Hand-over note after the visit to the coastal research group.

They survey fjords and lakes from a small open boat, and they want a torpedo-shaped autonomous underwater vehicle that one person can handle. It follows a list of waypoints and logs conductivity, temperature and depth. On the surface it takes a satellite fix and talks by radio.

What they need:
- Ten vehicles a year. Mid-priced: a working tool, not a showpiece.
- Under 8 kg with payload. It travels complete in their case, which is 1.15 m long and 250 mm square inside.
- 100 m depth in sea water, IP68, from -2 to 40 °C. It must also work in fresh water after adjustment on site.
- Six hours at 1 to 1.5 m/s, and 9 N of thrust at standstill.
- It must still steer at 0.3 m/s, close to quays and moorings.
- Payload up to 0.5 kg. That includes their own probe (M10 thread, 17 mm hexagon, 24 mm tall, needs flowing water) and its logger (42 x 30 x 110 mm, 280 g, two M3 lugs 32 mm apart).
- If the drives stop, it floats up by itself and reports its position.
- Anyone in the boat can stop all drives with one wet hand or a line, while the position reports go on.
- Swimmers and ropes must be kept off the blades from the side.
- Recharged within 12 hours without opening the hull.
- Opened and serviced on a bench with hand tools.

Our side: a small machine shop with CNC lathes and mills, grinding, sawing and assembly benches. Local suppliers do sheet metal, welding, casting, plastics and rubber moulding, 3D printing in several materials, plating, anodising, painting and circuit boards. Catalogue parts come within a week or two.

## Design

**What the sea and the boat ask**

At 100 m the pressure is 1025 x 9.81 x 100 = 1.0 MPa, and every dry wall must bear it. Cruise sets the energy. On a 100 mm hull with a cautious drag coefficient of 0.5, drag at 1.5 m/s is ½ x 1025 x 1.5² x 0.00785 x 0.5 = 4.5 N. The grille ahead of the propeller adds an estimated 0.8 N, which makes 5.3 N, or 8 W of useful power. At 40% overall efficiency that is 20 W. With 3 W for steering and 4 W for electronics I budget 27 W, so six hours take 162 Wh.

Why 100 mm? I expect about 6.5 kg, which must displace 6.3 litres. An 80 mm cylinder would need 1.26 m for that and would not fit the case. A 120 mm hull has 44% more frontal area to push. At 100 mm the vehicle comes out 1,006 mm long.

**Steering at 0.3 m/s**

Fixed propeller and rudders come first to mind. At 0.3 m/s the dynamic pressure is only 46 Pa, so 6,000 mm² of rudder gives about 0.3 N. Swinging the propeller by 15° turns 9 N of thrust into 9 x sin 15° = 2.3 N sideways, even at a crawl. So the whole tail swings: propeller, guard ring and four fins, on a two-axis gimbal inside a flooded cone.

The ring covers the two blades from the side. Its tip gap is about 3 mm, so I count it as a guard and claim no extra thrust. The struts and fins are set at 8° and 2° to take up propeller torque.

The ring alone would let a rope or a finger slip in behind the cone, through a gap of 21 mm with the tail straight and about 33 mm on one side at full swing. So a grille of five slim, streamlined hoops sits on the struts, in one piece with the ring. Its openings are about 6 mm wide, and the blades turn 17 mm behind its front edge, out of a fingertip's reach. The hoops put 5,400 mm² into a stream of about 2 m/s. With an estimated drag coefficient of 0.07 that costs ½ x 1025 x 2² x 0.0054 x 0.07 = 0.8 N at cruise.

The motor could stay in the hull and drive through a universal joint, but that joint would run in sea water. I put the motor in a sealed pod that swings with the tail, mostly ahead of the pivot. Only a slim stern tube, 12 to 14.4 mm across, has to pass the cone's mouth, where a rubber boot keeps weed out.

**Turning a shaft at 100 m**

A lip seal on the shaft would have to hold 1 MPa at 1,500 rpm for hours. A magnetic coupling leaves the pod only static seals: six magnets outside a 0.8 mm stainless can, six inside. It should slip near 0.4 N m when the blades foul, an estimate still to be tested.

The 50 W gearmotor is rated here at 0.12 N m and 1,500 rpm, which is 19 W at the shaft. At standstill the stream is about 1 m/s and the grille takes 0.2 N, so the propeller must make 9.2 N; the ideal power for that through a 91 mm disc is 7.6 W. The 80 mm pitch advances 2 m/s at that speed, which leaves slip at 1.5 m/s. The 5 mm shaft runs in two polymer bushes wetted by the sea, whose flanges take the thrust.

**Moving the tail from inside the dry hull**

Servos in the flooded cone would need housings for 1 MPa. I keep two standard ones dry on the bulkhead and pass a 4 mm stainless push rod through a gland for each axis. At 15° and 1.5 m/s, ring, grille and fins feel about 1,150 Pa x 0.0077 m² = 9 N at 70 mm, or 0.6 N m. I rate each axis at 0.8 N m, with 2.5 N m peak.

A 7 mm crank in a slotted yoke gives a ratio of between 3 and 5 over the swing. At the worst point the servo gives 0.8 / 3 = 0.27 N m for the tail, 0.08 for the sea's 12 N push on the rod, and about 0.07 for seal friction. That is 0.42 N m from a 1.5 N m servo. Metal stops at 16° take a knock once the tail reaches them; until then linkage and servo feel it.

The weak section is the rod's 2.3 mm neck at the yoke. At the end of the swing the peak puts 212 N on it, 2 mm off centre. If the joint works loose, that is about 360 MPa in bending plus 50 MPa along the rod, twice the yield of annealed 316, so the thread is locked and its shoulder seats on the yoke. A stalled servo could push with 1.5 / 0.003 = 500 N there, or 960 MPa, so the controller must not hold it against a jam, and the joint must be made stronger before release.

**Dry hull**

The tube is drawn 6061-T6, 100 x 3 mm. Its elastic collapse pressure as a long tube is 19,400 x (3/48.5)³ = 4.6 MPa. A 2 mm wall gives 1.3 MPa, too close once the tube is slightly out of round. Each end has two O-rings on a spigot and three screws outside the seals. The bulkhead is turned aluminium with a 14 mm floor, deep enough for the glands and threads. The nose is turned from yellow acetal, with the four M10 fittings sunk in wells so that the dome takes the knocks. The probe's well has an outlet underneath, so water flows past its cell.

Behind the nose a rack of three discs carries the battery, then the electronics. Sixteen 18650 cells give 14.4 V x 12 Ah = 173 Wh. The compass stands on 50 mm posts, away from the cells.

**Floating, trimming, stopping**

I trim it 1.4% light, about 0.09 kg. Brass bars and shims slide in a slot under the battery; one bar and one shim come out for fresh water. A 0.2 kg brass weight in the nose comes out when the full payload goes in.

A flat magnetic key on the nose starts the vehicle. Lifted by a finger or a lanyard, it cuts the supply of all three drives in hardware. A latch keeps computer, radio and satellite receiver running.

**Making ten a year**

Ten a year pays for no injection tools. Round pieces are turned; gimbal, yokes and brackets are milled; tray and cradle are laser-cut. Ring, propeller and key are sintered PA12, with bores reamed where they must run true, and the antenna housing is printed in clear resin. Only the boot needs a mould, of two turned halves. Motor, servos, battery, sensors, bearings and standard fasteners are bought.

**Leads and assembly**

The motor's own leads leave the pod through a compression gland, lie in a slack loop beside it and cross the bulkhead in a potted penetrator. The antenna leads use a second one. The loops let the tail stand 80 mm off and the nose 150 mm.

The pod is built and vacuum-tested, hung in gimbal and cone on the bench, and swept through both axes. With the tail standing off, the penetrators are nutted from the dry side; then the cone goes on, followed by glands, yokes and servos. The rack is stacked on three rods, and tube and nose close over it. For service, notches in the tube take a blade that eases the seals out.

**Check against the brief**

- Mass: met, about 6.5 of 8 kg by estimate, payload included.
- Case: met. 1,006 mm long, 174 mm over the fins, about 223 mm from lower fin to whip tip, in 1,150 x 250 x 250 mm.
- 100 m and IP68: the tube calculates well; nose, bulkhead, pod and seals are to be pressure-tested.
- -2 to 40 °C: to be tested. Charging waits while the pack is outside 0 to 50 °C.
- Fresh water: it lifts about 160 g less, and one bar and one shim weigh 160 g. The hull must be opened for this; the trim is to be tested in a tank.
- Six hours at 1 to 1.5 m/s: 162 of 173 Wh at full speed on my drag estimate, which leaves only 11 Wh; to be tested with the grille fitted. At -2 °C the cells give about a tenth less, 156 Wh, which misses it, so 3.5 Ah cells (202 Wh) must go in.
- 9 N standing: power suffices; to be tested with the grille fitted.
- Steering at 0.3 m/s: 2.3 N sideways at full thrust, but holding that speed takes only 0.2 N, so the controller must turn it in bursts; turning circle to be tested.
- Payload: met for probe and logger in size and fixing; the flow past the probe is to be measured. The full 0.5 kg balances with the weight out and the ballast moved to suit, but the last 0.2 kg has only the weight's M6 insert to sit on, so a holder must be drawn.
- Floats up and reports: it should while dry; to be tested. There is no drop weight, so about 90 ml of leakage uses up the buoyancy. A fjord's top layer under 1025 x 0.986 = 1,011 kg/m³ would hold it down, so it must be trimmed for the lightest layer. Leak probes send it to the surface early. The whip's tip stands only about 70 mm above water, so radio range is to be tested.
- One-hand stop: to be tested; the key should let go at about 30 N.
- Guarded blades: met for swimmers and for rope over 6 mm. Straight from the side the ring covers them, and the grille stops what slips in between cone and ring. The loose end of a thinner line can still get through; if the group meets such line, which is to be asked, the hoops must stand closer. Weed can gather on the hoops, so they are looked over before each launch. The blades are open from behind, where the brief asks for no guard, so the key must be lifted before a hand goes near them.
- Recharge: 12 Ah / 1.5 A = 8 h, or 9.3 h with the 3.5 Ah cells, plus the taper, through the nose socket; to be timed.
- Hand tools: met with hexagon keys, spanners, deep sockets, screwdriver, punch and blade.
- Waypoints and logging: sensors and computer are in the model, the software isn't; drift under water between fixes is to be tested.
- Cost: not costed; quotes for ten must show whether it is mid-priced.

Three more weaknesses stay open. The centre of mass lies only 6 mm under the centre of buoyancy, so righting is 6.5 x 9.81 x 0.006 = 0.38 N m at most, and a hard start makes the vehicle heel, by about 50° at the motor's 0.3 N m peak, so the controller must ramp the thrust. Lying on its fins it loads the steering with an estimated 2.1 N m, close to the peak, so the case must carry it by the hull, on cradles still to be drawn. The slim struts limit a knock on one fin tip to an estimated 35 N, and must be thickened.

design.py (build123d, millimetres) builds the pieces and their assembly, and ends with product, the parts list, where each made piece names the folder of its shop programs. Its other words: bodies: what moves as one, the first standing still; joins: how the copies of a body hold; joints: a tree, each at 0 in the pose drawn; loops: pins that close a linkage; cables: drawn only; order: each copy with the way it comes from, and how far; show: about six seconds of the product at work; along: threaded on before the wire is fixed; bends: pressed aside as the other moves; in_place: wound, tied or threaded where it sits; yearly: how many are made in a year; spec: the ratings, loads, sizes and flows of such a product; drives: what moves each axis; tools: tool points with their payload; balances: it walks, flies, swims or balances. Part 1 of 3:

FILE: design.py
"""Small torpedo-shaped AUV: a dry yellow hull, and a ducted propeller that swings in a gimbal inside the flooded tail cone.

Y runs forward along the hull from the tail seam, X to starboard, Z up. Hull pieces have their origin on the axis at the
seam, tail pieces at the gimbal's centre. A half section is a list of (radius, y).
"""
from functools import cache
from math import asin, atan, atan2, cos, degrees, hypot, pi, radians, sin, sqrt, tan

from build123d import *


X, Y, Z = Vector(1, 0, 0), Vector(0, 1, 0), Vector(0, 0, 1)
PITCH = {2: 0.4, 2.5: 0.45, 3: 0.5, 4: 0.7, 6: 1, 8: 1, 10: 1.5}  # ISO 261; M8 is the fine thread
CLEAR = {2: 2.2, 2.5: 2.8, 3: 3.4, 4: 4.2, 10: 10.2}
QUARTERS, DIAGONALS = (0, 90, 180, 270), (45, 135, 225, 315)
EDGE, PRESS = 0.4, 0.05  # lead-in chamfer; oversize of polymer bushes and spring pins

# ---- Hull
HULL_R, RIM_T, NOSE_SEAM = 50, 2, 680
# Both ends of the tube are alike, and are measured inward from the end face
BORE_R, LAND_R, LAND_L = 47, 47.5, 34  # tube 100 x 3, its ends bored H8 for the seals
RELIEF_R, RELIEF_L, LEAD_IN = 48.1, 9, 15  # the O-rings pass the screw holes free, and are squeezed only on the ramp behind them
SPIGOT_L, SPIGOT_PLAY, NOSE_SPIGOT_PLAY = 30, 0.05, 0.15  # acetal grows in the sun and in water
HULL_CORD, HULL_GROOVE_R, HULL_GROOVE_W, HULL_GROOVES = 2.5, 45.5, 3.3, (14.5, 20.5)  # O-ring grooves
HULL_SCREW_IN, HULL_SCREW_ANGLES, HULL_SCREW_HOLE = 5.5, (50, 180, 310), 3.6  # uneven, so that tube and nose fit one way round only
PRY_W, PRY_DEPTH, PRY_R = 12, 2.5, 2.1  # notches above and below, for a blade that eases the seals out
TAIL_GROOVES, NOSE_GROOVES = [RIM_T + s for s in HULL_GROOVES], [NOSE_SEAM - s for s in HULL_GROOVES]
TUBE_SCREW_Y, NOSE_SCREW_Y = RIM_T + HULL_SCREW_IN, NOSE_SEAM - HULL_SCREW_IN
CONE_SEAT_R, CONE_SCREW_SEAT, CONE_SCREW_Y = 48.7, HULL_R - 0.3, -5.5
CONE_SCREWS = [(0, CONE_SCREW_Y), (90, CONE_SCREW_Y), (180, CONE_SCREW_Y), (270, CONE_SCREW_Y - 4)]  # the lowest stands further aft and clocks the cone
NOSE_STRAIGHT, NOSE_ROUND = 92, 60
NOSE_TIP = NOSE_SEAM + NOSE_STRAIGHT + NOSE_ROUND
NOSE_SPIGOT_Y, NOSE_ROOM_R, NOSE_FLOOR_R, NOSE_FLOOR_Y = NOSE_SEAM - SPIGOT_L, 37, 35, 783
PORT_R, PORT_Y, PORT_WELL_D = 20, 795, 25  # four M10 ports in wells that take a socket; all fittings lie sunk, and the solid dome takes the knocks
CT_ANGLE, CT_OUTLET_D, CT_OUTLET_Y = DIAGONALS[3], 8, PORT_Y + 9  # the stream enters the probe's well, passes its cell and leaves underneath
KEY_Y, KEY_L, KEY_W, KEY_T, KEY_RAMP = 705, 34, 60, 2, 4
KEY_BOSS_D, KEY_BOSS_Z, KEY_MAGNET_D, KEY_MAGNET_H, KEY_POTTING = 13, 44, 10, 5, 0.5
KEY_POCKET_R, KEY_POCKET_Z, KEY_UNDERCUT_R, KEY_UNDERCUT_H = 10, 40.5, 11, 2.2
KEY_LEG_ROOT, KEY_LEG_T, KEY_LEG_W, KEY_LEG_PLAY, KEY_BARB = 1.7, 0.9, 7, 0.3, 0.5  # two tapered legs, which click in at about 20 N and let go at 30
FINGER_X, FINGER_Z, FINGER_W, LANYARD_X, LANYARD_D = -23, 36, 16, -26.5, 2.5  # a hollow in the nose under the key's port edge, so that nothing stands in the stream
INSERT_D, INSERT_L, INSERT_DEPTH, INSERT_SINK = 4, 6, 7, 0.1  # M3 inserts for the screws that come out at every service

# ---- Tail cone, boot and antenna
CONE_L, CONE_STRAIGHT, CONE_END_R, MOUTH_R = 113, 8, 20, 18
CONE_ARC = ((CONE_L - CONE_STRAIGHT) ** 2 + (HULL_R - CONE_END_R) ** 2) / (2 * (HULL_R - CONE_END_R))
CONE_WALL, CONE_SEAT_Y, MOUTH_L = 2.5, -17.5, 3
PIVOT_Y, CONE_BAND_R, CONE_BAND_HALF = -82, 31, 5  # the gimbal's centre and its seat
CONE_BAND_CHAMFER = 1  # clears the flanks of the gimbal's lugs, so that their steps meet the band's face first
BOOT_WALL, BOOT_FOLD_Y, BOOT_FOLD_R = 1, -115.5, 4.5
BOOT_SEAT_R, BOOT_SEAT_Y, BOOT_SEAT_L, BOOT_STRETCH = 6.5, -107.5, 3, 0.35
FLOOD_HOLES, FLOOD_HOLE_D = (-24, -60), 5  # under the cone
BLISTER_R, BLISTER_HALF, BLISTER_AT, BLISTER_TILT = 22, 34, (0, -45, 41.5), 12
BLISTER_SCREWS, BLISTER_SEAT = (-21, -67), 5.5
LEAD_HOLE_Y, LEAD_HOLE_D, LEAD_HOLE_Z = -43, 20.5, 40  # passes the antennas' penetrator
VENT_Y, VENT_D = -38, 3  # lets the air out of the cone
PATCH_W, PATCH_Y, PATCH_TOP, PATCH_H = 18, -35, 56.5, 7
WHIP_FOOT, WHIP_LEAN, WHIP_ARC, WHIP_SWEEP, WHIP_D, WHIP_TIP_D = (0, -52, 62), 26, 165, 33, 3, 4.4
WHIP_SOCKET_D, WHIP_SOCKET_L, WHIP_CHANNEL_D = 5, 8, 3.5
# One zinc for the whole tail, outside, low on the port side: it is seen at every launch and changed with a screwdriver
ANODE_ANGLE, ANODE_D, ANODE_L, ANODE_THREAD, ANODE_STUD, ANODE_SEAT_D, ANODE_SEAT_DEPTH = 225, 14, 7, 4, 3.8, 16, 0.9
BONDING_ANGLE, BONDING_Y, TAG_D, TAG_T, TAG_L, TAG_BARREL_D = 135, -30, 6, 0.8, 10, 2.4  # two leads tie gimbal and pod to the cone, past the polymer bushes

# ---- Ring, fins and propeller
RING_LE, RING_TE = -134, -173
RING_NOSE_R = 52
RING_FOIL = [(48.8, RING_TE), (48.9, -163), (49.1, -153), (49.5, -144), (50.1, -138), (50.9, -135), (RING_NOSE_R, RING_LE),  # inside, then outside
             (53.2, -135), (54.3, -138), (55, -144), (54.3, -153), (52.3, -163), (50, RING_TE)]
STRUT_LE, STRUT_CHORD, STRUT_T = -136, 16, 3
STRUT_SET, FIN_SET = 8, 2  # degrees: as a stator they take up the propeller's torque, about 0.09 N m at 1.5 m/s
FIN_TIP_R, FIN_NOTCH_R, FIN_NOTCH_ROUND = 87, 56.5, 1.5
FIN_ROOT, FIN_TIP = (52.5, -137, 32), (FIN_TIP_R, -149, 24)  # radius, leading edge, chord
FIN_THICKNESS = [(FIN_ROOT[0], 7.2), (FIN_NOTCH_R, 6.3), (62, 4.6), (68, 3.9), (FIN_TIP_R, 2.6)]
HUB_R, HUB_FRONT, HUB_BACK = 7.5, -126.5, -152
GRILLE_LE, GRILLE_CHORD, GRILLE_T, GRILLE_RADII = -138, 6, 1.2, (14.1, 21.3, 28.6, 35.9, 43.2)  # hoops on the struts; openings of 6 mm keep fingers and rope off the blades
HUB_BORE_D, HUB_SCREW_Y, HUB_SCREW_SEAT = 11, -131, 7.3
RINSE_ANGLE, RINSE_Y, RINSE_D = DIAGONALS[3], -143, 2  # a hole low in the hub feeds the aft bush, and drains the stern tube
PROP_HUB_R, PROP_BACK, PROP_Y, PROP_PITCH, PROP_POSE = 7, -168, -159.5, 80, 10
BLADE = [(5.5, 10, 4), (14, 13, 3), (24, 17, 2.2), (34, 18, 1.7), (42, 15, 1.4), (45.5, 9, 1.2)]  # radius, chord, thickness
AXIS_Z = FIN_TIP_R

# ---- Tail bulkhead
FLANGE_Y, WELL_R, WET_Y, DRY_Y = -17, 42.5, 18, 32
MOTOR_PORT, ANTENNA_PORT = (25, 0), (10, 26)
PORT_AF, PORT_NUT_H = 17, 5
SEAT_W, SEAT_L, SEAT_R, SEAT_DEPTH = PORT_AF + 0.4, 22, 5.2, 3  # a pocket holds each penetrator's hexagon while its nut is drawn up from the dry side
FUNNEL_D = 9.6  # leads each push rod into its hole
ROD_TAP, FOOT_TAP = (4, 8, 9.5), (3, 7.5, 9)  # thread, its depth, the drill's depth

# ---- Gimbal
SWING, STOP_SWING = 15, 16  # the controller's range, and the metal stops behind it
GIMBAL_OUT, GIMBAL_IN, GIMBAL_HALF, GIMBAL_CHEEK, GIMBAL_FLAT, STOP_X = 28.5, 23.6, 4.5, 22, 28, 30.5
PIVOT_D, PIVOT_BUSH_D, PIVOT_BUSH_L, PIVOT_FLANGE_D, PIVOT_FLANGE_T = 4, 5.5, 4, 9.5, 0.75
PIVOT_THREAD_L, PIVOT_SLOT_W, PIVOT_SLOT_DEPTH, PIVOT_PLAY = 6.5, 1, 1.2, 0.1
LEVER_R, LEVER_Y, LUG_T = 24.5, 18.5, 4.5
COLLAR_R, COLLAR_HALF, EAR_T, SLIT_W, NUT_EAR_T = 19, 3.5, 2.2, 0.8, 4
BOSS_R, BOSS_D = 22, 8  # on the collar, for the bonding leads

# ---- Motor pod, measured from the gimbal's centre
POD_BACK, POD_FRONT, POD_FLOOR, POD_STEP_Y, BAND_FRONT = -14, 73, 66.5, 24, 5.5
BAND_R, BAND_FLAT, POD_SHOULDER_R, POD_SEAT_R, POD_R, POD_BORE_R, MOTOR_BORE_R = 21, 20.4, 17.5, 16.5, 15.6, 14.5, 14.15
STOP_FLANGE_R, TEST_PORT_Y, TEST_SEAT_R, TEST_SEAT_D, TEST_SCREW_L = 24, -1, 19.2, 8, 4
POD_SCREW_R, POD_TAP, POD_BOSS_R, POD_PORT_D, POD_THREAD_L = 18, (2.5, 6, 8), 9.5, 10, 6
MOTOR_R, MOTOR_L, GEAR_L, MOTOR_PILOT_D, MOTOR_SCREW_R, MOTOR_SHAFT_D, MOTOR_FLAT = 14, 38, 14, 12, 9.5, 5, 2
MOUNT_BACK, MOUNT_BORE_R, MOUNT_FLOOR, PEG_Y, PEG_DEPTH, NOTCH_W, NOTCH_L = -9, 13.35, 21.5, -6.5, 3.6, 2.2, 4
CAN_FLANGE_R, CAN_FLANGE_T, CAN_STEP_Y, CAN_IN, CAN_OUT, CAN_FLOOR, CAN_FRONT = 15.5, 1, -4, 7.8, 8.6, 14.6, 15.4
SMALL_CORD, SMALL_GROOVE_DEPTH, SMALL_GROOVE_W, CAN_GROOVE_Y = 1.5, 1.15, 2, -11.5
POLES, MAGNET_BACK, MAGNET_FRONT, MAGNET_ARC, BOND = 6, -3, 12, 59, 0.03  # north and south in turn; the arcs fill the ring, and so index each other
OUTER_MAGNET, INNER_MAGNET = (9.1, 11.3), (4.5, 6.5)
CUP_R, CUP_BACK, CUP_FLOOR, CUP_FRONT, CUP_ROOM_R = 12.85, -3.5, 16, 21, 10
CUP_SCREW_Y = (CUP_FLOOR + CUP_FRONT) / 2
SLEEVE_R, SPOOL_RIM, ROTOR_PIN_Y = 7.35, 1, -8.5
STERN_FLANGE_Y, STERN_R, STERN_SEAT_R = -18, 6, HUB_BORE_D / 2 - 0.03
STERN_FACE, STERN_SHOULDER, STERN_END = POD_BACK - CAN_FLANGE_T, HUB_FRONT - PIVOT_Y, HUB_BACK - PIVOT_Y
SHAFT_D, SHAFT_PLAY, END_PLAY, PIN_D, PIN_L = 5, 0.04, 0.3, 2, 8
SHAFT_BUSH_D, SHAFT_BUSH_L, SHAFT_FLANGE_D, SHAFT_FLANGE_T, THRUST_WASHER_T = 7, 8, 11, 1, 1
ROTOR_BACK = STERN_FACE + SHAFT_FLANGE_T + END_PLAY
PROP_FRONT = STERN_END - SHAFT_FLANGE_T - END_PLAY - THRUST_WASHER_T
DRIVE_PIN_Y = PROP_FRONT - PIN_D / 2
SHAFT_FRONT, SHAFT_SHOULDER, SHAFT_THREAD_D, PROP_WASHER_T = 12, PROP_BACK - PIVOT_Y, 3, 0.5  # the nut draws its washer onto the shoulder, not the hub onto the pin
SHAFT_END, SHAFT_RELIEF_W, SHAFT_RELIEF_R = SHAFT_SHOULDER - 6, 1.2, 1.15

# ---- Steering: the pitch train lies under the axis, the yaw train is the same turned to port
# The tail's lever shortens from 27 to 12 mm over its swing. The short crank leads its dead centre by 2 mm, so the ratio stays between 3 and 5:
# 0.8 N m at the tail is 0.42 N m at the servo at most, with the seals' friction and the sea's push on the rod at 100 m
PUSH_R, PUSH_D, PUSH_THREAD_L = 37, 4, 5
PUSH_IN_FORK, PUSH_RUN_OUT, ROD_NUT_H = 6, 3.5, 2
BALL_D, BALL_W, EYE_D, EYE_W, EYE_SHANK_D, EYE_L, EYE_THREAD_Y = 7, 7, 9.5, 3, 5.5, 14, 6
LINK_L = hypot(PUSH_R - LEVER_R, PIVOT_Y + LEVER_Y)
FORK_HALF, FORK_FRONT, FORK_SLOT_Y, FORK_CHEEKS = 4, 12, 6, (2, 3)
GLAND_D, GLAND_PITCH, GLAND_L, GLAND_THREAD_L, GLAND_HEAD_D, GLAND_HEAD_L, GLAND_AF = 10, 1, 10.3, 7.3, 16, 10, 14
GLAND_HOLE_L, GLAND_TAP_L, GLAND_SEAL_D, GLAND_SPACER_L, ROD_HOLE_D = 10.5, 9, 13.8, 1.5, 4.3
GLAND_ROOM_Y = 2 * SMALL_GROOVE_W + GLAND_SPACER_L - GLAND_HOLE_L
GLAND_GROOVES = (GLAND_ROOM_Y - SMALL_GROOVE_W / 2, SMALL_GROOVE_W / 2 - GLAND_HOLE_L)
YOKE_Y, HORN_D, CRANK_R, CRANK_LEAD, SERVO_X = 63, 20, 7, 2, -5
SERVO_Y, CRANK_X = YOKE_Y - CRANK_LEAD, sqrt(CRANK_R ** 2 - CRANK_LEAD ** 2)
YAW_LEAN = 15  # the yaw servo leans about its rod, clear of the pitch servo
YOKE_BACK, YOKE_FRONT, YOKE_HALF_W, YOKE_HALF_T, YOKE_SLOT, YOKE_TAP = -11.5, 4.5, 7, 3, 3, (3, 6, 7.5)
CRANK_PIN_D, CRANK_PIN_L, CRANK_THREAD_L = 4, 8, 4
SERVO_L, SERVO_W, SERVO_H, SERVO_END, SERVO_TOP_Z = 40, 20, 26, 10, -28  # standard low-profile case, holes 48 x 10
SERVO_LUG_Z, SERVO_LUG_T, HORN_GAP, HORN_T = 8, 2.5, 2.5, 3
SERVO_MID = SERVO_L / 2 - SERVO_END
SERVO_HOLES = [(x, SERVO_MID + y) for x in (-5, 5) for y in (-24, 24)]
BRACKET_W, BRACKET_L, BRACKET_T, BRACKET_H, FOOT_HOLES = 28, 68, 4, 15.5, [(-9, 10), (9, 10)]
BRACKET_Z = SERVO_TOP_Z + SERVO_LUG_Z - BRACKET_T

# ---- Rack
RACK_R, RACK_ANGLES, RACK_ROD_L, SPACER_D, SPACER_WALL = 39, (90, 210, 330), 622, 6, 0.8
DISC_R, DISC_T, BAYS = 46.5, 6, (80, 220, 290)
DISC_Y = [DRY_Y + sum(BAYS[:k + 1]) + k * DISC_T for k in range(3)]
CABLE_WAYS, CABLE_WAY_D, WINDOW, LIMBER_D = [(-31, 7), (31, 7)], 20, (0, 1, 30, 14), 8
CHARGE_WAY, CHARGE_WAY_D = (30, -27), 6
PACK_WAY_X, PACK_WAY_Z, PACK_WAY_W, PACK_WAY_H, PACK_WAY_R = -16, -23, 16, 8, 3.5  # passes the JST XH 4 plug on the pack's charge lead
MODULE_HOLES, REED_Z, COMPASS_POST_L = [(-16, 19), (16, 19)], 29, 50  # the posts hold the compass 85 mm from the cells
NOSE_PLUG, NOSE_PLUG_Y = (21, 34, 9), 717  # it lies ahead of the tube's mouth, where fingers reach it
SHEET_T, TAB_L, TAB_PLAY, BAY_PLAY = 2, 5.5, 0.3, 0.8
TRAY_W, TRAY_Z, TRAY_TAB_W, TRAY_TAB_X = 80, -14, 20, 20
CRADLE_W, CRADLE_H, CRADLE_Z, CRADLE_TAB_W, CRADLE_TAB_X, BEND_R = 46, 22, -32, 10, 13, 2
CRADLE_X = 1.2  # battery and ballast lie to starboard, against the servos' weight
PAD_W, PAD_L, PAD_T = 11, 264, 4  # they hold the pack above the nut plates
CLINCH_D, STANDOFF_H, BOARD_T = 4.2, 8, 1.6
TRAY_Y, CRADLE_Y = (DISC_Y[0] + DISC_Y[1] + DISC_T) / 2, (DISC_Y[1] + DISC_Y[2] + DISC_T) / 2
BOARD_Z = TRAY_Z + STANDOFF_H
CELL_D, CELL_L, PACK_L, STRAP_Y, STRAP_W = 18.6, 66, 288, (-115, 125), 12  # 18650 cells in their wrap; the straps go wherever the ballast leaves a gap

# ---- Trim
# As drawn it lies level in sea water and 1.4% light, with its centre of mass 6 mm under the centre of buoyancy.
# Bars and shims slide in the cradle's slot: 10 mm of one bar is 2 degrees of pitch. A shim is 17 g; one bar and one shim come out for fresh water.
# The nose weight stands in for 0.2 kg of payload; with that at the probe, bars and shims go 40 mm aft.
BALLAST_W, BALLAST_H, BALLAST_L, BALLAST_BEVEL, BALLAST_KEEL_W = 56, 12, 33, 30, 24
BALLAST_HOLE_STEP, BALLAST_SEAT, BALLAST_SLOT_L, NUT_PLATE = 10, 5, 270, (7, 28, 3)
BALLAST_Y, SHIM_Y, SHIMS, SHIM_W, SHIM_T = (-25, 10, 45, 80), -68, 2, 40, 1.5
SHIM_STUD_L = 12  # the studs end flush with their nut plate and point away from the cells, with no shim or with three
WEIGHT_D, WEIGHT_L, WEIGHT_Z, WEIGHT_SLOT = 18, 92, -26.5, 2
WEIGHT_STUD_D, WEIGHT_STUD_L, WEIGHT_INSERT_D, WEIGHT_INSERT_L = 6, 5.5, 7, 5  # both end inside the disc, clear of the battery

# ---- Boards: centre on the tray, size, hole pattern
DRIVER = ((20, -87), (36, 36), (30.5, 30.5))
RADIO = ((-20, -87), (36, 36), (30.5, 30.5))
POWER = ((0, -28), (76, 74), (66, 64))
CONTROLLER = ((0, 42), (76, 60), (66, 50))
COMPUTER = ((0, 91), (65, 30), (58, 23))  # Raspberry Pi Zero pattern, M2.5
CHARGER = ((0, 40), (56, 68), (46, 60))  # under the tray, parts down
LOGGER, LOGGER_Z = (42, 30, 110), -2
PROBE_W, PROBE_H, PROBE_SLANT, PROBE_HOLES = 12, 27, 4.3, [(-1.5, 9.5), (-1.5, -4.5)]
PROBE_PLUG, PROBE_X, PROBE_Z = (-1.5, 2.5), 15.5, -31.6  # at both ends of the tube's bilge, on the bulkhead and on the fore disc, where water gathers as the hull tips
POWER_PLUGS = {"battery": (19, 30), "driver": (19, -30), "reed": (31.5, 20.5), "controller": (-18, 32)}
CHARGER_PLUGS = {"socket": (-12, 24.8), "battery": (2, 24.8)}
CONTROLLER_PLUGS = {"power": (-18, -25), "driver": (-3, -25), "pitch servo": (8, -25), "yaw servo": (21, -25),
                    "radio": (-33, -13), "satellite": (-32, 0), "logger": (-33, 13), "aft leak": (33, -10), "fore leak": (33, 10),
                    "depth": (-21, 24), "computer": (-8, 25), "attitude": (5, 25)}
PLUG_H, POWER_PLUG_H = 6, 11


# ---------------------------------------------------------------- Helpers
def ray(angle):
    """The direction across the hull, from starboard over the top."""
    return Vector(cos(radians(angle)), 0, sin(radians(angle)))


def at(point, way):
    return Plane(origin=Vector(point), z_dir=Vector(way)).location


def radial(angle, r, y):
    return at(ray(angle) * r + Y * y, ray(angle))


def axial(angle, r, y, way):
    return at(ray(angle) * r + Y * y, way)


def station(y):
    """A sketch plane across the hull: its x and y are X and Z, and it faces aft."""
    return Plane.XZ.offset(-y)


def corners(pattern):
    return [(i * pattern[0] / 2, j * pattern[1] / 2) for i in (-1, 1) for j in (-1, 1)]


def half_section(points):
    with BuildSketch() as sketch:
        with BuildLine():
            Polyline(*points, close=True)
        make_face()
    return sketch.sketch


def groove(y, width, r0, r1):
    return half_section([(r0, y - width / 2), (r1, y - width / 2), (r1, y + width / 2), (r0, y + width / 2)])


def turned_on_z(points):
    with BuildPart() as part:
        revolve(Plane.XZ * half_section(points), Axis.Z)
    return part.part


def plain_hole(d, depth, above=2):
    return turned_on_z([(0, above), (d / 2, above), (d / 2, -depth), (0, -depth)])


def drilled_hole(d, depth):
    return turned_on_z([(0, 2), (d / 2, 2), (d / 2, -depth), (0, -depth - point_of(d))])


def tapped_hole(d, thread, depth):
    core = d - PITCH[d]
    return turned_on_z([(0, 1), (d / 2, 1), (d / 2, -thread), (core / 2, -thread), (core / 2, -depth), (0, -depth - point_of(core))])


def sunk_hole(d, depth, clear=None):
    """For an ISO 10642 head, whose top lies at the origin."""
    head, hole = 1.12 * d, (clear or CLEAR[d]) / 2
    return turned_on_z([(0, 1), (head + 1, 1), (hole, hole - head), (hole, -depth), (0, -depth)])


def point_of(d):
    return d / 2 / tan(radians(59))


def foil(chord, thickness, tail=0.8):
    """A symmetric section, its nose at the origin and its blunt tail toward -y."""
    shape = ((0.04, 0.55), (0.13, 0.86), (0.3, 1), (0.6, 0.82))
    side = [(thickness / 2 * t, -chord * s) for s, t in shape] + [(tail / 2, -chord)]
    with BuildSketch() as sketch:
        with BuildLine():
            Spline(*[(-x, y) for x, y in side[::-1]], (0, 0), *side)
            Line(side[-1], (-tail / 2, -chord))
        make_face()
    return sketch.sketch


def set_foil(leading_edge, chord, thickness, angle):
    """A section turned about the middle of its chord, its nose toward +x."""
    return Pos(0, leading_edge - chord / 2) * Rot(0, 0, -angle) * Pos(0, chord / 2) * foil(chord, thickness)


def cone_r(y, wall=0):
    return HULL_R - CONE_ARC + sqrt((CONE_ARC - wall) ** 2 - (y + CONE_STRAIGHT) ** 2)


def cone_normal(y):
    slope = asin((y + CONE_STRAIGHT) / CONE_ARC)
    return Vector(0, sin(slope), cos(slope))


def on_cone(y, height=0, angle=90):
    return Rot(0, 90 - angle, 0) * at(Vector(0, y, cone_r(y)) + cone_normal(y) * height, cone_normal(y))


# ---------------------------------------------------------------- Hull
RAMP_END = RELIEF_L + (RELIEF_R - LAND_R) / tan(radians(LEAD_IN))
TUBE_EDGE = [(HULL_R - 0.2, 0), (HULL_R, 0.2)]
TUBE_LAND = [(RELIEF_R + 0.2, 0), (RELIEF_R, 0.7), (RELIEF_R, RELIEF_L), (LAND_R, RAMP_END), (LAND_R, LAND_L), (BORE_R, LAND_L + 2)]
TUBE_SCREWS, NOSE_SCREWS = [[radial(a, HULL_R, y) for a in HULL_SCREW_ANGLES] for y in (TUBE_SCREW_Y, NOSE_SCREW_Y)]


def from_tail(points):
    return [(r, RIM_T + s) for r, s in points]


def from_nose(points):
    return [(r, NOSE_SEAM - s) for r, s in points]


def spigot(play):
    """From its end to its shoulder; the step fills the tube's relief under the screws."""
    land, step = LAND_R - play, RELIEF_R - play
    return [(land - 0.8, SPIGOT_L), (land, SPIGOT_L - 2), (land, RELIEF_L), (step, RELIEF_L - 0.6), (step, 0)]


def pry_notches():
    with BuildSketch() as sketch:
        with Locations((0, RIM_T - PRY_DEPTH), (0, NOSE_SEAM + PRY_DEPTH)):
            RectangleRounded(PRY_W, 4 * PRY_DEPTH, PRY_R)
    return sketch.sketch


def make_hull_tube():
    end = [*TUBE_LAND[::-1], *TUBE_EDGE]
    with BuildPart() as part:
        revolve(half_section([*from_tail(end), *from_nose(end[::-1])]), Axis.Y)
        with Locations(*TUBE_SCREWS, *NOSE_SCREWS):
            add(sunk_hole(3, 4, HULL_SCREW_HOLE), mode=Mode.SUBTRACT)
        extrude(pry_notches(), HULL_R + 1, both=True, mode=Mode.SUBTRACT)
    return part.part


NOSE_ROOM = [(NOSE_ROOM_R + 0.5, NOSE_SPIGOT_Y), (NOSE_ROOM_R, NOSE_SPIGOT_Y + 0.5), (NOSE_ROOM_R, NOSE_FLOOR_Y - 2), (NOSE_FLOOR_R, NOSE_FLOOR_Y), (0, NOSE_FLOOR_Y)]
NOSE_SPIGOT = [*from_nose(spigot(NOSE_SPIGOT_PLAY)), (HULL_R - 0.2, NOSE_SEAM), (HULL_R, NOSE_SEAM + 0.2)]
NOSE_DOME = [(HULL_R, NOSE_TIP - NOSE_ROUND), (45.5, NOSE_TIP - 33), (33, NOSE_TIP - 13), (0, NOSE_TIP)]  # ends of three arcs
NOSE_ARCS = (84, 68, 48.4)
INSERT_PLACES = [radial(a, RELIEF_R - NOSE_SPIGOT_PLAY, NOSE_SCREW_Y) for a in HULL_SCREW_ANGLES]
PORT_PLACES = [axial(a, PORT_R, PORT_Y, Y) for a in DIAGONALS]
CT_OUTLET = at((ray(CT_ANGLE).X * PORT_R, CT_OUTLET_Y, -HULL_R), -Z)
CT_OUTLET_DEPTH = HULL_R + ray(CT_ANGLE).Z * PORT_R - CT_OUTLET_D / 2
PROBE_PLACES = [Pos(PROBE_X, y, PROBE_Z) * Rot(0, 0, 180) * station(0).location for y in (DRY_Y, DISC_Y[2] + DISC_T)]
AFT_PROBE_TAPS, FORE_PROBE_TAPS = [[place * Pos(hole) for hole in PROBE_HOLES] for place in PROBE_PLACES]


def finger_hollow():
    with BuildSketch() as sketch:
        with Locations((FINGER_X, KEY_Y)):
            RectangleRounded(FINGER_W + 4, FINGER_W, 5, align=(Align.MAX, Align.CENTER))
    return sketch.sketch


def make_nose_cap():
    with BuildPart() as part:
        with BuildSketch():
            with BuildLine():
                Polyline(NOSE_DOME[-1], *NOSE_ROOM[::-1], *NOSE_SPIGOT, NOSE_DOME[0])
                for start, end, r in zip(NOSE_DOME, NOSE_DOME[1:], NOSE_ARCS):
                    RadiusArc(start, end, -r)
            make_face()
        revolve(axis=Axis.Y)
        for y in NOSE_GROOVES:
            revolve(groove(y, HULL_GROOVE_W, HULL_GROOVE_R, HULL_R), Axis.Y, mode=Mode.SUBTRACT)
        with Locations(*PORT_PLACES):
            add(plain_hole(PORT_WELL_D, 0, NOSE_TIP - PORT_Y), mode=Mode.SUBTRACT)
            add(plain_hole(CLEAR[10], PORT_Y - NOSE_FLOOR_Y + 1), mode=Mode.SUBTRACT)
        with Locations(*INSERT_PLACES):
            add(drilled_hole(INSERT_D, INSERT_DEPTH), mode=Mode.SUBTRACT)
        with Locations(CT_OUTLET):
            add(plain_hole(CT_OUTLET_D, CT_OUTLET_DEPTH), mode=Mode.SUBTRACT)
        extrude(Plane.XY.offset(FINGER_Z) * finger_hollow(), HULL_R - FINGER_Z, mode=Mode.SUBTRACT)
        with Locations((0, KEY_Y, KEY_POCKET_Z)):
            add(plain_hole(2 * KEY_POCKET_R, 0, HULL_R + 1 - KEY_POCKET_Z), mode=Mode.SUBTRACT)
            add(plain_hole(2 * KEY_UNDERCUT_R, 0, KEY_UNDERCUT_H), mode=Mode.SUBTRACT)
    return part.part


def make_switch_key():
    """A flat saddle that holds the magnet over the reed switch. It clicks into the nose; lifted by a finger or a lanyard, it stops the drives."""
    outer, ledge, tip = KEY_POCKET_R - KEY_LEG_PLAY, KEY_POCKET_Z + KEY_UNDERCUT_H, KEY_POCKET_Z + KEY_LEG_PLAY
    inner, thick, barb, root = outer - KEY_LEG_T, outer - KEY_LEG_ROOT, KEY_POCKET_R + KEY_BARB, HULL_R + KEY_T / 2
    with BuildPart() as legs:
        add(turned_on_z([(inner, ledge), (thick, HULL_R - 1), (thick - 1, HULL_R), (thick - 1, root), (outer, root), (outer, ledge + KEY_LEG_PLAY),
                         (barb, ledge - KEY_BARB), (barb, ledge - KEY_BARB - 0.1), (outer + 0.1, tip), (inner, tip)]))
        Box(KEY_LEG_W, 3 * barb, 3 * HULL_R, mode=Mode.INTERSECT)
    with BuildPart() as part:
        back, front, top = KEY_Y - KEY_L, KEY_Y + KEY_L / 2, HULL_R + KEY_T
        revolve(half_section([(HULL_R, back), (top, back), (top, front - KEY_RAMP), (top - KEY_T / 2, front), (HULL_R, front)]), Axis.Y)
        with BuildSketch():
            with Locations((0, KEY_Y)):
                RectangleRounded(KEY_W, KEY_L, 10)
        extrude(amount=2 * HULL_R, mode=Mode.INTERSECT)
        with Locations((0, KEY_Y, KEY_BOSS_Z)):
            add(plain_hole(KEY_BOSS_D, 0, HULL_R + 1 - KEY_BOSS_Z))
            add(plain_hole(KEY_MAGNET_D + 0.4, 1, KEY_POTTING + KEY_MAGNET_H), mode=Mode.SUBTRACT)
        with Locations((0, KEY_Y)):
            add(legs.part)
        with Locations((LANYARD_X, KEY_Y, HULL_R)):
            add(plain_hole(LANYARD_D, HULL_R - FINGER_Z), mode=Mode.SUBTRACT)
    return part.part


BULKHEAD_WELL = [(WELL_R + 1, FLANGE_Y), (WELL_R, FLANGE_Y + 1), (WELL_R, WET_Y - 0.5), (WELL_R - 0.5, WET_Y), (0, WET_Y)]
BULKHEAD_FLANGE = [(CONE_SEAT_R - 0.55, FLANGE_Y), (CONE_SEAT_R - 0.05, FLANGE_Y + 0.5), (CONE_SEAT_R - 0.05, 0), (HULL_R - 0.2, 0), (HULL_R, 0.2)]
BULKHEAD_SPIGOT = from_tail([*spigot(SPIGOT_PLAY), (HULL_R - 0.2, 0), (HULL_R, -0.2)])
FLANGE_TAPS = [*[radial(a, CONE_SEAT_R, y) for a, y in CONE_SCREWS], *[radial(a, RELIEF_R, TUBE_SCREW_Y) for a in HULL_SCREW_ANGLES]]
SEAT_Y = WET_Y + SEAT_DEPTH
SEAT_PLACES = [at((x, SEAT_Y, z), -Y) for x, z in (MOTOR_PORT, ANTENNA_PORT)]
TRAINS = (Rot(0, 0, 0), Rot(0, 90, 0))  # pitch, yaw
SERVO_TRAINS = [turn * Pos(0, 0, -PUSH_R) * Rot(0, -lean, 0) * Pos(0, 0, PUSH_R) for turn, lean in zip(TRAINS, (0, YAW_LEAN))]
GLAND_PLACES = [turn * at((0, DRY_Y, -PUSH_R), Y) for turn in TRAINS]
FUNNEL_PLACES = [turn * at((0, WET_Y, -PUSH_R), -Y) for turn in TRAINS]
FOOT_PLACES = [turn * at((SERVO_X + x, DRY_Y, BRACKET_Z + z), Y) for turn in SERVO_TRAINS for x, z in FOOT_HOLES]


def penetrator_seat():
    with BuildSketch() as sketch:
        RectangleRounded(SEAT_L, SEAT_W, SEAT_R)
    return sketch.sketch


def make_tail_bulkhead():
    floor = DRY_Y - WET_Y
    with BuildPart() as part:
        revolve(half_section([*BULKHEAD_WELL[::-1], *BULKHEAD_FLANGE, *BULKHEAD_SPIGOT[::-1], (0, DRY_Y)]), Axis.Y)
        for y in TAIL_GROOVES:
            revolve(groove(y, HULL_GROOVE_W, HULL_GROOVE_R, HULL_R), Axis.Y, mode=Mode.SUBTRACT)
        with Locations(*GLAND_PLACES):
            add(plain_hole(ROD_HOLE_D, floor + 0.2), mode=Mode.SUBTRACT)
            add(plain_hole(GLAND_D - GLAND_PITCH, GLAND_HOLE_L), mode=Mode.SUBTRACT)
            add(plain_hole(GLAND_D, GLAND_TAP_L), mode=Mode.SUBTRACT)
            add(plain_hole(GLAND_SEAL_D, SMALL_GROOVE_DEPTH), mode=Mode.SUBTRACT)
        with Locations(*FUNNEL_PLACES):
            add(turned_on_z([(0, 0), (FUNNEL_D / 2, 0), (ROD_HOLE_D / 2, (ROD_HOLE_D - FUNNEL_D) / 2), (0, (ROD_HOLE_D - FUNNEL_D) / 2)]), mode=Mode.SUBTRACT)
        for place in SEAT_PLACES:
            extrude(place * penetrator_seat(), SEAT_DEPTH, mode=Mode.SUBTRACT)
        with Locations(*SEAT_PLACES):
            add(plain_hole(CLEAR[10], floor), mode=Mode.SUBTRACT)
        with Locations(*[axial(a, RACK_R, DRY_Y, Y) for a in RACK_ANGLES]):
            add(tapped_hole(*ROD_TAP), mode=Mode.SUBTRACT)
        with Locations(*FOOT_PLACES, *AFT_PROBE_TAPS):
            add(tapped_hole(*FOOT_TAP), mode=Mode.SUBTRACT)
        with Locations(*FLANGE_TAPS):
            add(plain_hole(3, 7.5), mode=Mode.SUBTRACT)
    return part.part


# ---------------------------------------------------------------- Tail cone, boot, antenna
def cone_inside_point(y):
    return cone_r(y, CONE_WALL), y


BAND_END_Y = -CONE_STRAIGHT - sqrt((CONE_ARC - CONE_WALL) ** 2 - (CONE_BAND_R - HULL_R + CONE_ARC) ** 2)
CONE_SEAT = [(CONE_SEAT_R + 0.3, 0), (CONE_SEAT_R, -0.3), (CONE_SEAT_R, CONE_SEAT_Y), cone_inside_point(CONE_SEAT_Y)]
BAND_FACE_Y = PIVOT_Y + CONE_BAND_HALF  # the yaw stop
CONE_BAND = [cone_inside_point(BAND_FACE_Y), (CONE_BAND_R + CONE_BAND_CHAMFER, BAND_FACE_Y), (CONE_BAND_R, BAND_FACE_Y - CONE_BAND_CHAMFER), (CONE_BAND_R, BAND_END_Y)]
CONE_MOUTH = [cone_inside_point(MOUTH_L - CONE_L), (MOUTH_R, MOUTH_L - CONE_L), (MOUTH_R, -CONE_L)]
ANODE_PLACE, BONDING_PLACE = on_cone(PIVOT_Y, -ANODE_SEAT_DEPTH, ANODE_ANGLE), on_cone(BONDING_Y, 0, BONDING_ANGLE)
FLOOD_PLACES = [on_cone(y, 0, 270) for y in FLOOD_HOLES]


@cache
def cone_skin():
    with BuildPart() as part:
        with BuildSketch():
            with BuildLine():
                Polyline((CONE_END_R, -CONE_L), (0, -CONE_L), (0, 0), (HULL_R, 0), (HULL_R, -CONE_STRAIGHT))
                RadiusArc((HULL_R, -CONE_STRAIGHT), (CONE_END_R, -CONE_L), CONE_ARC)
            make_face()
        revolve(axis=Axis.Y)
    return part.part


def make_tail_cone():
    with BuildPart() as part:
        add(cone_skin())
        with BuildSketch():
            with BuildLine():
                Polyline(CONE_MOUTH[0], *CONE_MOUTH[1:], (0, -CONE_L), (0, 0), *CONE_SEAT)
                RadiusArc(CONE_SEAT[-1], CONE_BAND[0], CONE_ARC - CONE_WALL)
                Polyline(*CONE_BAND)
                RadiusArc(CONE_BAND[-1], CONE_MOUTH[0], CONE_ARC - CONE_WALL)
            make_face()
        revolve(axis=Axis.Y, mode=Mode.SUBTRACT)
        with Locations(*[radial(a, CONE_SCREW_SEAT, y) for a, y in CONE_SCREWS]):
            add(plain_hole(6, 0), mode=Mode.SUBTRACT)
            add(plain_hole(CLEAR[3], 3), mode=Mode.SUBTRACT)
        with Locations(*[radial(a, cone_r(PIVOT_Y), PIVOT_Y) for a in (90, 270)]):
            add(plain_hole(6, 6), mode=Mode.SUBTRACT)
        with Locations(*[on_cone(y) for y in BLISTER_SCREWS]):
            add(plain_hole(2.5, 4), mode=Mode.SUBTRACT)
        with Locations((0, LEAD_HOLE_Y, HULL_R)):
            add(plain_hole(LEAD_HOLE_D, HULL_R - LEAD_HOLE_Z), mode=Mode.SUBTRACT)
        with Locations(*FLOOD_PLACES):
            add(plain_hole(FLOOD_HOLE_D, 4), mode=Mode.SUBTRACT)
        with Locations(ANODE_PLACE):
            add(plain_hole(ANODE_SEAT_D, 0), mode=Mode.SUBTRACT)
            add(plain_hole(ANODE_THREAD, 7), mode=Mode.SUBTRACT)
        with Locations(BONDING_PLACE):
            add(sunk_hole(3, 4), mode=Mode.SUBTRACT)
    return part.part


def make_neck_boot():
    """Buttons into the cone's mouth and into a groove on the stern tube; its rolling fold lets the tail swing."""
    w, y, lip, grip = BOOT_WALL, BOOT_FOLD_Y, MOUTH_L - CONE_L, BOOT_SEAT_R - BOOT_STRETCH
    inner, front, back = MOUTH_R - w - 2 * BOOT_FOLD_R, BOOT_SEAT_Y + BOOT_SEAT_L / 2, BOOT_SEAT_Y - BOOT_SEAT_L / 2
    with BuildPart() as part:
        with BuildSketch():
            with BuildLine():
                Polyline((MOUTH_R - w, y), (MOUTH_R - w, lip + w), (MOUTH_R + w, lip + w), (MOUTH_R + w, lip), (MOUTH_R, lip), (MOUTH_R, -CONE_L),
                         (MOUTH_R + 0.6, -CONE_L), (MOUTH_R + 0.6, -CONE_L - w), (MOUTH_R, -CONE_L - 2 * w), (MOUTH_R, y))
                TangentArc((MOUTH_R, y), (inner, y), tangent=(0, -1))
                TangentArc((MOUTH_R - w, y), (inner + w, y), tangent=(0, -1))
                Polyline((inner, y), (inner - 0.5, back), (grip, back), (grip, front), (inner + 0.5, front), (inner + w, y))
            make_face()
        revolve(axis=Axis.Y)
    return part.part


WHIP_WAY = Vector(0, -sin(radians(WHIP_LEAN)), cos(radians(WHIP_LEAN)))
WHIP_PLACE = Pos(WHIP_FOOT) * Rot(WHIP_LEAN, 0, 0)


def make_antenna_blister():
    waist = Plane(Pos(BLISTER_AT) * Rot(BLISTER_TILT, 0, 0))
    with BuildPart() as part:
        with BuildSketch(waist):
            Ellipse(BLISTER_R, BLISTER_HALF)
            Rectangle(BLISTER_R, 2 * BLISTER_HALF, align=(Align.MIN, Align.CENTER), mode=Mode.INTERSECT)
        revolve(axis=Axis(waist.origin, waist.y_dir))
        add(cone_skin(), mode=Mode.SUBTRACT)
        with Locations(WHIP_PLACE):
            add(turned_on_z([(0, -3), (6, -3), (3.4, 1.5), (3.2, 3), (0, 3)]))
            add(plain_hole(WHIP_SOCKET_D + 0.2, WHIP_SOCKET_L, 4), mode=Mode.SUBTRACT)
            add(plain_hole(WHIP_CHANNEL_D, 22), mode=Mode.SUBTRACT)
        with Locations((0, PATCH_Y, PATCH_TOP)):
            Box(PATCH_W + 0.4, PATCH_W + 0.4, 16, align=(Align.CENTER, Align.CENTER, Align.MAX), mode=Mode.SUBTRACT)
        with Locations(*[on_cone(y, BLISTER_SEAT) for y in BLISTER_SCREWS]):
            add(plain_hole(5.2, 0, 15), mode=Mode.SUBTRACT)
            add(plain_hole(CLEAR[2.5], BLISTER_SEAT + 1), mode=Mode.SUBTRACT)
        with Locations(at((0, VENT_Y, cone_r(VENT_Y)), X)):
            add(plain_hole(VENT_D, BLISTER_R, BLISTER_R), mode=Mode.SUBTRACT)
    return part.part


# ---------------------------------------------------------------- Ring and propeller
def make_duct_ring():
    aft = -PIVOT_Y
    with BuildPart() as vane:
        for r, thickness in FIN_THICKNESS:
            share = (r - FIN_ROOT[0]) / (FIN_TIP_R - FIN_ROOT[0])
            _, leading_edge, chord = [root + share * (tip - root) for root, tip in zip(FIN_ROOT, FIN_TIP)]
            with BuildSketch(Plane.XY.offset(r)):
                add(set_foil(leading_edge + aft, chord, thickness, FIN_SET))
        loft()
        with BuildSketch(Plane.YZ):
            with Locations((STRUT_LE - STRUT_CHORD + aft, FIN_NOTCH_R)):
                RectangleRounded(30, 10, FIN_NOTCH_ROUND, align=Align.MAX)
        extrude(amount=5, both=True, mode=Mode.SUBTRACT)
    with BuildPart() as strut:
        with BuildSketch(Plane.XY.offset(HUB_R - 1)):
            add(set_foil(STRUT_LE + aft, STRUT_CHORD - 0.2, STRUT_T, STRUT_SET))
        extrude(amount=RING_NOSE_R - HUB_R)
    with BuildPart() as part:
        with BuildSketch():
            with BuildLine():
                skin = Spline(*[(r, y + aft) for r, y in RING_FOIL])
                Line(skin @ 0, skin @ 1)
            make_face()
        revolve(axis=Axis.Y)
        bore, front, back = HUB_BORE_D / 2, HUB_FRONT + aft, HUB_BACK + aft
        revolve(half_section([(bore + EDGE, front), (HUB_R - EDGE, front), (HUB_R, front - EDGE), (HUB_R, back), (bore, back), (bore, front - EDGE)]), Axis.Y)
        with Locations(*[Rot(0, a, 0) for a in QUARTERS]):
            add(strut.part)
            add(vane.part)
        for r in GRILLE_RADII:
            revolve(Pos(r, GRILLE_LE + aft) * foil(GRILLE_CHORD, GRILLE_T), Axis.Y)
        with Locations(*[radial(a, HUB_SCREW_SEAT, HUB_SCREW_Y + aft) for a in DIAGONALS]):
            add(sunk_hole(2, 3), mode=Mode.SUBTRACT)
        with Locations(radial(RINSE_ANGLE, HUB_R, RINSE_Y + aft)):
            add(plain_hole(RINSE_D, 3), mode=Mode.SUBTRACT)
    return part.part


def make_propeller():
    """Two right-handed blades of even pitch; a slot in the hub takes the drive pin."""
    back, bore = PROP_BACK - PIVOT_Y, SHAFT_D / 2
    with BuildPart() as blade:
        for r, chord, thickness in BLADE:
            angle = degrees(atan(PROP_PITCH / (2 * pi * r)))
            with BuildSketch(Plane.XY.offset(r)):
                with Locations(Pos(0, PROP_Y - PIVOT_Y) * Rot(0, 0, angle - 90) * Pos(0, chord / 2)):
                    add(foil(chord, thickness))
        loft()
    with BuildPart() as part:
        with BuildSketch():
            with BuildLine():
                Polyline((4.2, back), (bore, back), (bore, PROP_FRONT - EDGE), (bore + EDGE, PROP_FRONT), (PROP_HUB_R, PROP_FRONT), (PROP_HUB_R, back + 5))
                TangentArc((PROP_HUB_R, back + 5), (4.2, back), tangent=(0, -1))
            make_face()
        revolve(axis=Axis.Y)
        with Locations(Rot(0, 90, 0), Rot(0, 270, 0)):
            add(blade.part)
        with Locations((0, PROP_FRONT, 0)):
            Box(PIN_D + 0.4, 2 * (PIN_D + END_PLAY), PIN_L + 1, mode=Mode.SUBTRACT)
    return part.part


# ---------------------------------------------------------------- Gimbal
STOP = radians(STOP_SWING)
STOP_SHOULDER = [(r, -(GIMBAL_HALF + r * sin(STOP)) / cos(STOP)) for r in (BAND_R, STOP_FLANGE_R)]  # pitch stop: the pod's flange lies flat on the ring's aft face
STOP_Y = (CONE_BAND_HALF + STOP_X * sin(STOP)) / cos(STOP)  # yaw stop: the step under a lug meets the cone's band


def gimbal_outline():
    with BuildSketch() as sketch:
        Circle(GIMBAL_OUT)
        Rectangle(2 * GIMBAL_OUT + 2, 2 * GIMBAL_FLAT, mode=Mode.INTERSECT)
    return sketch.sketch


def gimbal_bore():
    with BuildSketch() as sketch:
        Circle(GIMBAL_IN)
        Rectangle(2 * GIMBAL_CHEEK, 2 * GIMBAL_OUT, mode=Mode.INTERSECT)
        fillet(sketch.vertices().filter_by(lambda v: abs(abs(v.X) - GIMBAL_CHEEK) < 1e-6), 6)
    return sketch.sketch


def gimbal_lugs():
    with BuildSketch() as sketch:
        with Locations(*[(s * (GIMBAL_CHEEK + STOP_X) / 2, -BALL_W / 2) for s in (-1, 1)]):
            Rectangle(STOP_X - GIMBAL_CHEEK, LUG_T, align=(Align.CENTER, Align.MAX))
    return sketch.sketch


LUG_FRONT = LEVER_Y + COLLAR_HALF
LUG_HOLES = [Pos(s * LEVER_R, LEVER_Y, -BALL_W / 2) for s in (-1, 1)]  # the link's ball to port, a bonding lead to starboard


def make_gimbal_ring():
    """Swings about Z in the cone and carries the pod about X."""
    with BuildPart() as part:
        extrude(station(0) * gimbal_outline(), GIMBAL_HALF, both=True)
        extrude(station(0) * (gimbal_lugs() & gimbal_outline()), STOP_Y, dir=Y)
        extrude(station(STOP_Y) * gimbal_lugs(), LUG_FRONT - STOP_Y, dir=Y)
        extrude(station(0) * gimbal_bore(), LUG_FRONT, both=True, mode=Mode.SUBTRACT)
        with Locations(*[radial(a, GIMBAL_FLAT, 0) for a in (90, 270)]):
            add(plain_hole(PIVOT_BUSH_D, 6), mode=Mode.SUBTRACT)
        with Locations(*[radial(a, GIMBAL_OUT, 0) for a in (0, 180)]):
            add(plain_hole(6, 8), mode=Mode.SUBTRACT)
        with Locations(*LUG_HOLES):
            add(plain_hole(3, LUG_T + 1), mode=Mode.SUBTRACT)
    return part.part


JOURNAL_R = PIVOT_D / 2 - 0.04
PIVOT_SCREW = [(JOURNAL_R - 0.3, 0.5 - PIVOT_BUSH_L), (JOURNAL_R, 0.8 - PIVOT_BUSH_L), (JOURNAL_R, 0), (2.6, 0), (3, 0.4),
               (3, PIVOT_THREAD_L - 0.5), (2.5, PIVOT_THREAD_L)]


def make_pivot_screw():
    """M6, with a journal; its shoulder sets the end play on the bush."""
    with BuildPart() as part:
        add(turned_on_z([(0, PIVOT_SCREW[0][1]), *PIVOT_SCREW, (0, PIVOT_THREAD_L)]))
        with Locations((0, 0, PIVOT_THREAD_L)):
            Box(8, PIVOT_SLOT_W, 2 * PIVOT_SLOT_DEPTH, mode=Mode.SUBTRACT)
    return part.part


EAR_X, EAR_W = BALL_W / 2, EAR_T + SLIT_W + NUT_EAR_T
SLIT_X, EAR_END = EAR_X + EAR_T + SLIT_W / 2, LEVER_R + COLLAR_HALF
BOSS_PLACE = axial(90, BOSS_R, COLLAR_HALF, Y)

def lever_outline():
    with BuildSketch() as sketch:
        Circle(COLLAR_R)
        with Locations((EAR_X, 0)):
            Rectangle(EAR_W, EAR_END, align=(Align.MIN, Align.MAX))
        fillet(sketch.vertices().filter_by(lambda v: -EAR_END + 1 < v.Y < -1), 2.2)
        fillet(sketch.vertices().group_by(Axis.Y)[0], 1)
        SlotCenterPoint((0, BOSS_R / 2), (0, BOSS_R), BOSS_D)
        fillet(sketch.vertices().filter_by(lambda v: abs(v.X) < BOSS_D and 0 < v.Y < COLLAR_R), 2.2)
    return sketch.sketch


def make_pitch_lever():
    """A slit collar on the pod; the ball's screw draws it shut."""
    with BuildPart() as part:
        extrude(station(0) * lever_outline(), COLLAR_HALF, both=True)
        with BuildSketch(station(0)):
            Circle(POD_SEAT_R)
            with Locations((SLIT_X, 0)):
                Rectangle(SLIT_W, EAR_END + 1, align=(Align.CENTER, Align.MAX))
        extrude(amount=COLLAR_HALF, both=True, mode=Mode.SUBTRACT)
        with Locations(at((EAR_X, 0, -LEVER_R), -X)):
            add(plain_hole(3, EAR_W + 1), mode=Mode.SUBTRACT)
            add(plain_hole(3.2, EAR_T + SLIT_W / 2), mode=Mode.SUBTRACT)
        with Locations(BOSS_PLACE):
            add(plain_hole(3, 2 * COLLAR_HALF + 1), mode=Mode.SUBTRACT)
    return part.part


# ---------------------------------------------------------------- Motor pod
MOTOR_END = POD_STEP_Y + MOTOR_L
POD_BAND = [(BAND_R, BAND_FRONT), *STOP_SHOULDER, (STOP_FLANGE_R, POD_BACK)]
TEST_PORT = radial(90, TEST_SEAT_R, TEST_PORT_Y)
POD_OUTSIDE = [(POD_BOSS_R, POD_FRONT), (POD_BOSS_R, POD_FLOOR + 3.5), (POD_R - 3, POD_FLOOR + 2), (POD_R, MOTOR_END),
               (POD_R, POD_STEP_Y + 4), (POD_SEAT_R - 0.02, POD_STEP_Y + 1), (POD_SEAT_R - 0.02, LEVER_Y - COLLAR_HALF),
               (POD_SHOULDER_R, LEVER_Y - COLLAR_HALF), (POD_SHOULDER_R, BAND_FRONT + 2), *POD_BAND]
POD_INSIDE = [(POD_BORE_R + 0.4, POD_BACK), (POD_BORE_R, POD_BACK + 1.2), (POD_BORE_R, POD_STEP_Y - 0.2), (MOTOR_BORE_R, POD_STEP_Y + 0.15), (MOTOR_BORE_R, MOTOR_END - 0.5),
              (POD_R - 3.8, POD_FLOOR), (POD_PORT_D / 2, POD_FLOOR), (POD_PORT_D / 2, POD_FRONT)]


def make_pod_housing():
    """The motor's leads run straight out through the gland in its M10 port. Once shut, it is vacuum-tested through the M3 port in its band."""
    with BuildPart() as part:
        revolve(half_section([*POD_OUTSIDE, *POD_INSIDE]), Axis.Y)
        with Locations(*[radial(a, BAND_FLAT, 0) for a in (0, 180)]):
            add(plain_hole(10, 0), mode=Mode.SUBTRACT)
            add(plain_hole(PIVOT_BUSH_D, PIVOT_BUSH_L), mode=Mode.SUBTRACT)
        with Locations(*[axial(a, POD_SCREW_R, POD_BACK, -Y) for a in DIAGONALS]):
            add(tapped_hole(*POD_TAP), mode=Mode.SUBTRACT)
        with Locations(TEST_PORT):
            add(plain_hole(TEST_SEAT_D, 0, 4), mode=Mode.SUBTRACT)
            add(plain_hole(3, 6), mode=Mode.SUBTRACT)
    return part.part


MOUNT_R = POD_BORE_R - 0.05
MOUNT_OUTSIDE = [(MOUNT_R, MOUNT_BACK), (MOUNT_R, POD_STEP_Y - EDGE), (MOUNT_R - EDGE, POD_STEP_Y)]
MOUNT_INSIDE = [(MOUNT_BORE_R + 0.3, MOUNT_BACK), (MOUNT_BORE_R, MOUNT_BACK + 0.3), (MOUNT_BORE_R, MOUNT_FLOOR), (MOTOR_PILOT_D / 2, MOUNT_FLOOR), (MOTOR_PILOT_D / 2, POD_STEP_Y)]


def make_motor_mount():
    """A bell that centres the gearmotor on the can, whose pegs take the torque; a hole in its side lets a key reach the rotor's set screw."""
    with BuildPart() as part:
        revolve(half_section([*MOUNT_OUTSIDE[::-1], *MOUNT_INSIDE]), Axis.Y)
        with Locations(*[axial(a, MOTOR_SCREW_R, MOUNT_FLOOR, -Y) for a in DIAGONALS]):
            add(sunk_hole(2.5, 4), mode=Mode.SUBTRACT)
        with Locations((0, MOUNT_BACK, 0)):
            Box(2 * POD_R, 2 * NOTCH_L, NOTCH_W, mode=Mode.SUBTRACT)
        with Locations(radial(90, MOUNT_R, CUP_SCREW_Y)):
            add(plain_hole(4, 2), mode=Mode.SUBTRACT)
    return part.part


CAN_SEAT_R, CAN_STEP_R = POD_BORE_R - 0.03, MOUNT_BORE_R - 0.02
CAN_OUTSIDE = [(CAN_OUT - 0.3, CAN_FRONT), (CAN_OUT, CAN_FRONT - 0.3), (CAN_OUT, CAN_STEP_Y), (CAN_STEP_R - EDGE, CAN_STEP_Y), (CAN_STEP_R, CAN_STEP_Y - EDGE),
               (CAN_STEP_R, MOUNT_BACK), (CAN_SEAT_R - 0.3, MOUNT_BACK), (CAN_SEAT_R, MOUNT_BACK - 0.3), (CAN_SEAT_R, POD_BACK), (CAN_FLANGE_R - 0.02, POD_BACK), (CAN_FLANGE_R - 0.02, STERN_FACE)]
CAN_INSIDE = [(CAN_IN + EDGE, STERN_FACE), (CAN_IN, STERN_FACE + EDGE), (CAN_IN, CAN_FLOOR), (0, CAN_FLOOR)]


def make_separating_can():
    with BuildPart() as part:
        revolve(half_section([(0, CAN_FRONT), *CAN_OUTSIDE, *CAN_INSIDE]), Axis.Y)
        revolve(groove(CAN_GROOVE_Y, SMALL_GROOVE_W, POD_BORE_R - SMALL_GROOVE_DEPTH, POD_BORE_R), Axis.Y, mode=Mode.SUBTRACT)
        with Locations(*[radial(a, CAN_STEP_R, PEG_Y) for a in (0, 180)]):
            add(drilled_hole(PIN_D, PEG_DEPTH), mode=Mode.SUBTRACT)
    return part.part


CUP_BORE_R = OUTER_MAGNET[1] + BOND
CUP_INSIDE = [(CUP_BORE_R + 0.3, CUP_BACK), (CUP_BORE_R, CUP_BACK + 0.3), (CUP_BORE_R, MAGNET_FRONT), (CUP_ROOM_R, MAGNET_FRONT), (CUP_ROOM_R, CUP_FLOOR),
              (MOTOR_SHAFT_D / 2, CUP_FLOOR), (MOTOR_SHAFT_D / 2, CUP_FRONT - 0.3), (MOTOR_SHAFT_D / 2 + 0.3, CUP_FRONT)]


def make_outer_rotor():
    with BuildPart() as part:
        revolve(half_section([(CUP_R, CUP_FRONT), (CUP_R, CUP_BACK), *CUP_INSIDE]), Axis.Y)
        with Locations(radial(90, CUP_R, CUP_SCREW_Y)):
            add(plain_hole(3, CUP_R - 1), mode=Mode.SUBTRACT)
    return part.part


SPOOL_R, SPOOL_CORE_R, SLEEVE_BORE_R = INNER_MAGNET[1], INNER_MAGNET[0] - BOND, INNER_MAGNET[1] + BOND
SPOOL_BACK, SPOOL_FRONT = MAGNET_BACK - SPOOL_RIM, MAGNET_FRONT + SPOOL_RIM


def make_inner_rotor():
    """A spool for the wet magnets; its neck takes the cross pin and the thrust astern."""
    with BuildPart() as part:
        revolve(half_section([(SHAFT_D / 2, ROTOR_BACK), (SPOOL_CORE_R, ROTOR_BACK), (SPOOL_CORE_R, SPOOL_BACK), (SPOOL_R, SPOOL_BACK), (SPOOL_R, SPOOL_FRONT),
                              (SHAFT_D / 2, SPOOL_FRONT)]), Axis.Y)
        revolve(groove((MAGNET_BACK + MAGNET_FRONT) / 2, MAGNET_FRONT - MAGNET_BACK + 2 * BOND, SPOOL_CORE_R, SPOOL_R + 1), Axis.Y, mode=Mode.SUBTRACT)
        with Locations(radial(90, SPOOL_CORE_R, ROTOR_PIN_Y)):
            add(plain_hole(PIN_D + 0.05, 10), mode=Mode.SUBTRACT)
    return part.part


def make_rotor_sleeve():
    with BuildPart() as part:
        revolve(groove((SPOOL_BACK + SPOOL_FRONT) / 2, SPOOL_FRONT - SPOOL_BACK, SLEEVE_BORE_R, SLEEVE_R), Axis.Y)
    return part.part


BOOT_GROOVE_Y = BOOT_SEAT_Y - PIVOT_Y
